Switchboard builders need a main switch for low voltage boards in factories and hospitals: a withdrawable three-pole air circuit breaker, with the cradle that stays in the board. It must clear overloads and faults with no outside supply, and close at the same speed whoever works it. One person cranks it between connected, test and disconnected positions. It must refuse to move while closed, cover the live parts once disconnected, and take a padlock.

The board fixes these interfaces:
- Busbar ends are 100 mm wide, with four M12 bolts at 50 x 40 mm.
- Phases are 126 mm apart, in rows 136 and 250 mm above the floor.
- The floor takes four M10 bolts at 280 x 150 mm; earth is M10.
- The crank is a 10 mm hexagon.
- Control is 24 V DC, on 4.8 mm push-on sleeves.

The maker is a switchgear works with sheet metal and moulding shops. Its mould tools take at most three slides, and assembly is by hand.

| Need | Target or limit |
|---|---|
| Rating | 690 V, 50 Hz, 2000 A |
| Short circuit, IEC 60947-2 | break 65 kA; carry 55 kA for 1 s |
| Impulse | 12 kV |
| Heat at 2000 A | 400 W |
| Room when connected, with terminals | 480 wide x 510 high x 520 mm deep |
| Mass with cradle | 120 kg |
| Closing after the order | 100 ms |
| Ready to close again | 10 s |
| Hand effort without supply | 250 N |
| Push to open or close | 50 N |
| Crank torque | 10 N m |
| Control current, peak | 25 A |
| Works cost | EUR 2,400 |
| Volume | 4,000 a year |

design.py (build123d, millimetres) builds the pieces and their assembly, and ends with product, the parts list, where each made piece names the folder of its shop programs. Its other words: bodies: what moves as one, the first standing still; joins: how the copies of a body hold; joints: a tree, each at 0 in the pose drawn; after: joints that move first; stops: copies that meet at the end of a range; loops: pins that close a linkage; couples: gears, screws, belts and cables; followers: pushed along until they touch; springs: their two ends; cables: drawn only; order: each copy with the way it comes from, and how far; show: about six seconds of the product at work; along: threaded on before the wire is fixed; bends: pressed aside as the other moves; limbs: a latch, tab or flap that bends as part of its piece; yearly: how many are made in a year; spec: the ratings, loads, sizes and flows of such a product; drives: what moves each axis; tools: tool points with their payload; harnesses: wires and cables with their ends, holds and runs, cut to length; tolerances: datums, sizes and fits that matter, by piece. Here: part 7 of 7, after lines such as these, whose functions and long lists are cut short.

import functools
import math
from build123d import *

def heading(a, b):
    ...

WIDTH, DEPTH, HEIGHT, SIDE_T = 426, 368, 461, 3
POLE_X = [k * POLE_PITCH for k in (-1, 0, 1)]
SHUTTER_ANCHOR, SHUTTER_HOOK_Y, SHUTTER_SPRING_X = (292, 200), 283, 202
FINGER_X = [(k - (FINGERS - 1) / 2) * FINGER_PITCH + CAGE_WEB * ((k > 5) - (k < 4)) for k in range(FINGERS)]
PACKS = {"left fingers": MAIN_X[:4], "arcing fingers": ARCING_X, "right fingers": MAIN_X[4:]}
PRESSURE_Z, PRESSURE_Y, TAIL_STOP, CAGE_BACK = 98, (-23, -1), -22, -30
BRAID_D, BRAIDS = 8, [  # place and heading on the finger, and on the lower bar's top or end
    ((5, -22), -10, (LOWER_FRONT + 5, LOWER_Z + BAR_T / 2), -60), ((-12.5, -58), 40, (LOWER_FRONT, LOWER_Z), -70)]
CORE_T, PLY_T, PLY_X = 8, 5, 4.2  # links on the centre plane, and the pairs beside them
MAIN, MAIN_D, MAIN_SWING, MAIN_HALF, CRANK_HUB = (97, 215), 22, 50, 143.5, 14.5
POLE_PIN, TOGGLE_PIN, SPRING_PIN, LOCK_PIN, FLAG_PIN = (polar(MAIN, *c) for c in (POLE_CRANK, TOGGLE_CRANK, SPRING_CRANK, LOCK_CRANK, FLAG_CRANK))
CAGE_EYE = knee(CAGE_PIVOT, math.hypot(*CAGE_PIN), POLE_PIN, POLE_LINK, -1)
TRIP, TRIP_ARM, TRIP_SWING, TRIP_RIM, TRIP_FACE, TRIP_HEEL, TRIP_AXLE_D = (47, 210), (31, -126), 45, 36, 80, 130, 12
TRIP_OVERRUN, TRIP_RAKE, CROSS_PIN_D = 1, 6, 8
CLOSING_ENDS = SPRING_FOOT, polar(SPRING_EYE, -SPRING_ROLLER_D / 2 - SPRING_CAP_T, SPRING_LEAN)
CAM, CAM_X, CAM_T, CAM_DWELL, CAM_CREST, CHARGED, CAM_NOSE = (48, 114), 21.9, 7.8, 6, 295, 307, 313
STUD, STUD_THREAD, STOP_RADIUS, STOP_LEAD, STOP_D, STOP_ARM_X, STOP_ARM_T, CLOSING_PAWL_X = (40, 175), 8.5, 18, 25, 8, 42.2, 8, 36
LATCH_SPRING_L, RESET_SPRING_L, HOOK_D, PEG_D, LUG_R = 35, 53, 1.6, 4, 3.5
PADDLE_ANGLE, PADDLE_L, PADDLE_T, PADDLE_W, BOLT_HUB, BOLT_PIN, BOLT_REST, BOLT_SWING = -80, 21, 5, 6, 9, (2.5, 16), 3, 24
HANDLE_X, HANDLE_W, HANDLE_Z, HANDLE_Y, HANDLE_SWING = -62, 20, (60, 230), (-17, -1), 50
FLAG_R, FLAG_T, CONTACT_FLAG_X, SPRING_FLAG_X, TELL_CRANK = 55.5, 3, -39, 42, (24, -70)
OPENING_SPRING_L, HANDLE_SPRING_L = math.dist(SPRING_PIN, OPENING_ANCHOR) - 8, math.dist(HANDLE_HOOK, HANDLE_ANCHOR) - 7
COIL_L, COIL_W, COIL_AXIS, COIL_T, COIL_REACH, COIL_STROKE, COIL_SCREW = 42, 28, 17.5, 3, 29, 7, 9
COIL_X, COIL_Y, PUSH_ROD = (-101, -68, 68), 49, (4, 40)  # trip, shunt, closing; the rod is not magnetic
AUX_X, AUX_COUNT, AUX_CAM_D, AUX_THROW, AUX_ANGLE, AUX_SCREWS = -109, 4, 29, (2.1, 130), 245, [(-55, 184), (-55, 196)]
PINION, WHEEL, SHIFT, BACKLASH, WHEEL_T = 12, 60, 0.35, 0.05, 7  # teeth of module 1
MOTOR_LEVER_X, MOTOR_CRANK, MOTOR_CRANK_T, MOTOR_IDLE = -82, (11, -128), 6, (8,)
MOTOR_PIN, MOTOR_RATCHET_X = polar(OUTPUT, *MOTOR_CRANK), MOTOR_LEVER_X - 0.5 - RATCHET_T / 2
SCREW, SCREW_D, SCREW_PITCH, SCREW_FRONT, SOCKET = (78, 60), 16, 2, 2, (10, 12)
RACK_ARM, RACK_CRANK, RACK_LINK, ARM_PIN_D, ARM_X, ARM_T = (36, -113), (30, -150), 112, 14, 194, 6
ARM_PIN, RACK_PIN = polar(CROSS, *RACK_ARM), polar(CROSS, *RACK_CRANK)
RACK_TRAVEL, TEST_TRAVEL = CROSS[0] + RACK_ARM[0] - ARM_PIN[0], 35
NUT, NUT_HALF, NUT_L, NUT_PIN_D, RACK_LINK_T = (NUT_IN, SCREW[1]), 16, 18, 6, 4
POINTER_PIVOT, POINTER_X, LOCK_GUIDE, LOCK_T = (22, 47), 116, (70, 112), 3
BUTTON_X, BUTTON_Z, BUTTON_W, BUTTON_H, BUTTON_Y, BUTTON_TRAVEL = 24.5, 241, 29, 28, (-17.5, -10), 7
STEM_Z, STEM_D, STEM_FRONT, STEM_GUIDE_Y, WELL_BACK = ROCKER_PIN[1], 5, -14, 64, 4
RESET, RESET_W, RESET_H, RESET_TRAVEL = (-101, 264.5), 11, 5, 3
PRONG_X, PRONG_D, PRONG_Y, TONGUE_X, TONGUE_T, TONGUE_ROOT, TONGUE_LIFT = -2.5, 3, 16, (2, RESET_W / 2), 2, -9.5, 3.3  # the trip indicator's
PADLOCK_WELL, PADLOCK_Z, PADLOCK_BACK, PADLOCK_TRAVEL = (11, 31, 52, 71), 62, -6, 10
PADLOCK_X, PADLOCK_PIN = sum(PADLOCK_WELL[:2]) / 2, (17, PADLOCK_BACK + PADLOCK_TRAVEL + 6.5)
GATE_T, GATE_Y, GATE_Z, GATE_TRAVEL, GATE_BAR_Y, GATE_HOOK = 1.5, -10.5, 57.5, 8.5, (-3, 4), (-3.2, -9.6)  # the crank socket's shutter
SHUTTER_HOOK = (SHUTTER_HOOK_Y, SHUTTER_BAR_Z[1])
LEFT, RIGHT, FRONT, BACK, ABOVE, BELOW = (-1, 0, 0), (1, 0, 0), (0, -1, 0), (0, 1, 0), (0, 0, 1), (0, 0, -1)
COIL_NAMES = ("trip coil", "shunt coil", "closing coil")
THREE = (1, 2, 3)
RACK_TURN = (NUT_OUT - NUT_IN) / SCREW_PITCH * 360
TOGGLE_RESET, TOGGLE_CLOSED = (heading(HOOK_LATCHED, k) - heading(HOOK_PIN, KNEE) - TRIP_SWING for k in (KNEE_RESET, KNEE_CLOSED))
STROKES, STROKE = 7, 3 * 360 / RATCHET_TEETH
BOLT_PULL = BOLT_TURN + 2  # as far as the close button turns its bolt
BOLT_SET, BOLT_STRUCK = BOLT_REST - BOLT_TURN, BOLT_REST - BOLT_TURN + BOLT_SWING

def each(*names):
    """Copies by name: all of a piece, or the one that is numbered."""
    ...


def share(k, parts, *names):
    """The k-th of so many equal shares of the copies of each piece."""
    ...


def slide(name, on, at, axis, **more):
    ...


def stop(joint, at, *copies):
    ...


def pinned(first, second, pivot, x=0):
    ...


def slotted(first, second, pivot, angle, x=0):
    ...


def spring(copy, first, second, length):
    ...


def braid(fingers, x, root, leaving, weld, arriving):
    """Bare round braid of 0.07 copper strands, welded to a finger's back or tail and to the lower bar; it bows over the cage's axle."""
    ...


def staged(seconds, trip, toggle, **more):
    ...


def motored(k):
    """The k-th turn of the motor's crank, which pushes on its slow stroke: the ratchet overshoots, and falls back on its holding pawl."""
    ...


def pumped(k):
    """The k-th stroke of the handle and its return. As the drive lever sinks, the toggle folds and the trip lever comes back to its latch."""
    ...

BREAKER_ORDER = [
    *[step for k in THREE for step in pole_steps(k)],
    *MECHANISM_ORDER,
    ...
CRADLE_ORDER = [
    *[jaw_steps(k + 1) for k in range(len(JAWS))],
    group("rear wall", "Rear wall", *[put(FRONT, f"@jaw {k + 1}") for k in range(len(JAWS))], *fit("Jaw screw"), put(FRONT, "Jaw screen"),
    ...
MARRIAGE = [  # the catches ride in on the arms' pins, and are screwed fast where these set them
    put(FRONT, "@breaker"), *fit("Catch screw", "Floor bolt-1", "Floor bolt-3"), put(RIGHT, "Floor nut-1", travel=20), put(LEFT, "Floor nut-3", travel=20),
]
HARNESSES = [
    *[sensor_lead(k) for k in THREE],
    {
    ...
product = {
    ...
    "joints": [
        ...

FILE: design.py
        slide("socket shutter", "breaker", [*PADLOCK_PIN, GATE_Z], RIGHT, range=[0, GATE_TRAVEL]),
    ],
    "limbs": [{
        "name": "reset tongue", "of": "Reset button-1", "box": [[TONGUE_X[0] - 0.5, TONGUE_ROOT, -12], [TONGUE_X[1] + 0.5, COIL_Y, 0.5]],
        "at": [RESET[0] + sum(TONGUE_X) / 2, TONGUE_ROOT, RESET[1] - TONGUE_T / 2], "axis": RIGHT, "range": [0, TONGUE_LIFT],
    }],
    "stops": [
        stop("handle", 0, "Handle lever-1", "Handle stop-1"),
        stop("handle", HANDLE_SWING, "Handle lever-1", "Handle stop-1"),
        stop("trip lever", TRIP_SWING + TRIP_OVERRUN, "Trip lever-1", "Buffer pin-2"),
        stop("toggle", TOGGLE_CLOSED, "Front link-1", "Trip axle-1"),
        stop("opening bolt", BOLT_SET, "Paddle-3", "Rest peg-1"),
        stop("opening bolt", BOLT_STRUCK, "Paddle-3", "Rest peg-2"),
        stop("closing bolt", -BOLT_SWING, "Paddle-7", "Rest peg-3"),
        stop("closing bolt", 0, "Paddle-7", "Rest peg-4"),
        stop("racking screw", 0, "Racking nut-1", "Racking screw-1"),
        stop("racking screw", RACK_TURN, "Racking nut-1", "Thrust sleeve-1"),
        stop("open button", BUTTON_TRAVEL, "Open button-1", "Cover-1"),
        stop("close button", BUTTON_TRAVEL, "Close button-1", "Cover-1"),
        *[stop(name, COIL_STROKE, f"Coil plunger-{k}", f"Coil core-{k}") for k, name in zip(THREE, COIL_NAMES)],
    ],
    "loops": [
        pinned("racking links", "cross shaft", RACK_PIN, SCREW[0]),
        slotted("cradle", "cross shaft", ARM_PIN, 90, ARM_X + ARM_T + 3),
        slotted("position flag", "racking nut", NUT, heading(POINTER_PIVOT, NUT), POINTER_X),
        slotted("motor lever", "motor crank", MOTOR_PIN, heading(CAM, MOTOR_PIN), MOTOR_LEVER_X + PLY_T / 2),
        pinned("rear link", "main shaft", TOGGLE_PIN),
        slotted("contact flag", "main shaft", FLAG_PIN, heading(STUD, FLAG_PIN), CONTACT_FLAG_X),
        slotted("interlock", "breaker", LOCK_GUIDE, heading(LOCK_PIN, LOCK_GUIDE), SCREW[0]),
        {"between": ["socket shutter", "padlock slide"], "at": [*PADLOCK_PIN, GATE_Z], "axis": ABOVE, "type": "slot", "along": [GATE_TRAVEL, PADLOCK_TRAVEL, 0]},
        *[pinned(f"pole link {k}", f"cage {k}", CAGE_EYE, x) for k, x in zip(THREE, POLE_X)],
    ],
    "couples": [
        {"follows": "racking nut", "drive": "racking screw", "ratio": SCREW_PITCH / 360, "between": ["Racking nut-1", "Racking screw-1"]},
        {"follows": "lay shaft", "drive": "motor crank", "ratio": -WHEEL / PINION, "between": ["Lay shaft-1", "Gear wheel-2"]},
        {"follows": "motor", "drive": "lay shaft", "ratio": -WHEEL / PINION, "between": ["Motor pinion-1", "Gear wheel-1"]},
    ],
    "followers": [
        {"joint": "left shutter lever", "between": ["Shutter lever-1", "Left runner-1"], "toward": -1},
        {"joint": "right shutter lever", "between": ["Shutter lever-2", "Runner-1"], "toward": -1},
        {"joint": "shutters", "between": ["Shutter bar-1", "Shutter lever-2"], "toward": 1},
        {"joint": "position bar", "between": ["Position bar-1", "Racking nut-1"], "toward": -1},
        {"joint": "driving pawl", "between": ["Driving pawl-1", "Ratchet wheel-1"], "toward": 1},
        {"joint": "holding pawl", "between": ["Holding pawl-1", "Ratchet wheel-2"], "toward": 1},
        {"joint": "motor pawl", "between": ["Motor pawl-1", "Motor ratchet-1"], "toward": 1},
        {"joint": "drive lever", "between": ["Cam roller-2", "Cam-2"], "toward": 1},
        {"joint": "spring cap", "between": ["Spring cap-1", "Spring roller-1"], "toward": -1},
        {"joint": "spring flag", "between": ["Spring flag-1", "Flag pin-2"], "toward": 1},
        {"joint": "closing pawl", "between": ["Closing pawl-1", "Stop pin-1"], "toward": 1},
        {"joint": "opening pawl", "between": ["Opening pawl-1", "Trip lever-1"], "toward": -1},
        {"joint": "rocker", "between": ["Rocker pin-1", "Button stem-2", "Push rod-3"], "toward": -1},
        {"joint": "anti-pump catch", "between": ["Anti-pump catch-1", "Paddle-5", "Catch crank-1", "Rocker pin-1"], "toward": 1},
        *[{"joint": f"{pack} {k}", "between": [tip, fixed], "toward": -1} for k in THREE
          for pack, tip, fixed in zip(PACKS, (f"Main tip-{8 * k - 7}", f"Arcing tip-{2 * k}", f"Main tip-{8 * k}"),
                                      (f"Fixed pad-{2 * k - 1}", f"Rear arc runner-{k}", f"Fixed pad-{2 * k}"))],
        *[{"joint": f"switch {k + 1}", "between": [f"Switch plunger-{k + 1}", cam], "toward": -1} for k, cam in enumerate(["Auxiliary cam-1"] * AUX_COUNT + ["Limit cam-1"])],
    ],
    "bends": [*[["Buffer-2", copy] for copy in each("Cam")], ["Lever buffer-1", "Cam shaft-1"]],
    "springs": [
        *[spring(copy, "cradle", "shutters", math.dist(SHUTTER_ANCHOR, SHUTTER_HOOK) - 3.3) for copy in each("Shutter spring")],
        *[spring(copy, "breaker", "spring cap", math.dist(*CLOSING_ENDS)) for copy in each("Outer closing spring", "Inner closing spring")],
        spring("Opening spring-1", "breaker", "main shaft", OPENING_SPRING_L),
        spring("Handle spring-1", "breaker", "handle", HANDLE_SPRING_L),
        spring("Reset spring-1", "breaker", "trip lever", RESET_SPRING_L),
        spring("Bolt spring-1", "opening pawl", "opening bolt", RESET_SPRING_L),
        *[spring(f"Latch spring-{k}", "breaker", name, LATCH_SPRING_L)
          for k, name in zip((1, 2, 3, 5, 7, 8), ("closing bolt", "closing pawl", "holding pawl", "anti-pump catch", "rocker", "socket shutter"))],
        spring("Latch spring-4", "handle", "driving pawl", LATCH_SPRING_L),
        spring("Latch spring-6", "motor lever", "motor pawl", LATCH_SPRING_L),
        spring("Indicator spring-1", "reset button", "breaker", COIL_Y - COIL_L / 2 - PRONG_Y),
        *[spring(f"Plunger spring-{k}", "breaker", name, 13) for k, name in zip(THREE, COIL_NAMES)],
        *[spring(copy, name, "breaker", WELL_BACK - 2 - BUTTON_Y[1]) for copy, name in zip(each("Button spring"), ("open button", "close button"))],
        *[spring(copy, f"cage {k}", f"{pack} {k}", PRESSURE_Y[1] - PRESSURE_Y[0])
          for k in THREE for copy, x in zip(share(k, 3, "Pressure spring"), FINGER_X) for pack in PACKS if x in PACKS[pack]],
    ],
    # Supplies and what they feed
    # Main, 690 V 2000 A from the busbars: upper terminal, jaws, upper bar, pad, ten fingers, twenty braids of 35 mm2, lower bar, jaws, lower terminal.
    # Sensors, 2000 / 0.5 A: a twisted pair of 0.34 mm2 each to the trip unit's board, which they also power.
    # They are iron-cored and read true to 2.5 times the rated current; the air-cored coils that measure beyond that are left out
    # Trip coil, 24 V DC 12 A for 10 ms from the board's capacitors: 2 x 0.75 mm2.
    # Control, 24 V DC, 15 A for 50 ms, from the switchboard, over the terminal strip and the sliding contacts, 0.75 mm2: the shunt coil through switch 1,
    # the closing coil through switch 2, with 68 ohm across it that holds the plunger in for as long as the order stands, and the board's standby supply.
    # Charging motor, 24 V DC, 1.3 A for 5 s and 6.6 A at the start, by the same way, 0.75 mm2: through switch 5, which opens as the springs are charged.
    # Signals, to 250 V 5 A: switches 3 and 4 to the sliding contacts, 0.75 mm2.
    # Earth: from the switchboard's bar to the M10 stud on the floor, then by the earth leaf to the pan, in every position.
    # The braids are bought by the metre, cut, and resistance welded at both ends as each pole is put together; here they are only drawn
    "cables": [braid(f"{pack} {k}", pole + x, *run) for k, pole in zip(THREE, POLE_X) for pack in PACKS for x in PACKS[pack] for run in BRAIDS],
    "harnesses": HARNESSES,
    "tolerances": {"together": [["Side plate", "Left rail"], ["Side plate", "Rail"]]},
    "drives": [
        *[{"joint": name, "by": [f"Coil yoke-{k}", f"Coil plunger-{k}"], "rated": 30, "peak": 60, "speed": 470} for k, name in zip(THREE, COIL_NAMES)],
        {"joint": "motor crank", "by": ["Motor case-1", "Motor shaft-1"], "rated": 0.6, "peak": 3.5, "speed": 1700},
    ],
    "order": [*BREAKER_ORDER, *CRADLE_ORDER, *MARRIAGE],
    "show": [
        *[step for k in THREE for step in motored(k)],
        *[step for k in range(2, STROKES + 1) for step in pumped(k)],
        staged(0.1, TRIP_SWING, TOGGLE_RESET, cam_shaft=CHARGED, opening_bolt=BOLT_SET),
        staged(0.2, TRIP_SWING, TOGGLE_RESET, close_button=BUTTON_TRAVEL, closing_coil=COIL_STROKE, closing_bolt=-BOLT_PULL),
        *[{**staged(0.1, TRIP_SWING, TOGGLE_RESET + (TOGGLE_CLOSED - TOGGLE_RESET) * k / 4, cam_shaft=CAM_NOSE), "steady": True} for k in (1, 2, 3, 4)],
        staged(0.1, TRIP_SWING, TOGGLE_CLOSED, cam_shaft=360),
        staged(0.1, TRIP_SWING, TOGGLE_CLOSED, closing_bolt=0),
        staged(0.2, TRIP_SWING, TOGGLE_CLOSED, close_button=0, closing_coil=0),
        staged(0.1, TRIP_SWING, TOGGLE_CLOSED, trip_coil=COIL_STROKE, opening_bolt=BOLT_STRUCK, reset_tongue=TONGUE_LIFT),
        {**staged(0.2, TRIP_SWING / 3, TOGGLE_CLOSED, reset_button=RESET_TRAVEL), "steady": True},
        {**staged(0.1, 0, 0), "steady": True},
        staged(0.2, 0, 0, trip_coil=0, reset_button=0, open_button=BUTTON_TRAVEL, shunt_coil=COIL_STROKE),
        staged(0.2, 0, 0, open_button=0, shunt_coil=0, opening_bolt=BOLT_REST, reset_tongue=0),
        staged(1, 0, 0, racking_screw=RACK_TURN),
        staged(0.2, 0, 0, padlock_slide=PADLOCK_TRAVEL),
    ],
    "spec": {
        "volts": 690, "amps": 2000, "hz": 50, "ka": 65, "bil_kv": 12, "watts_lost": 330, "cooling": "AN", "ip": "IP20",  # from the front and with the shutters shut; the rear terminals are bare
        "grams": 104000,
        "size": [432, None, HEIGHT],
        "mates": [*[[copy, "bar end 100"] for copy in each("Rear terminal")], ["Earth bolt-1", "stud M10"]],
        "swap": {"pull": FRONT, "grip": "Cheek-1", "release": "racking screw", "live": False, "tools": True},
        "work": [
            {"drive": "racking screw", "by": "hand", "out": "breaker", "travel": round(RACK_TRAVEL), "newtons": 900},
            {"drive": "toggle", "by": "spring", "out": "main shaft", "travel": MAIN_SWING},
        ],
    },
}
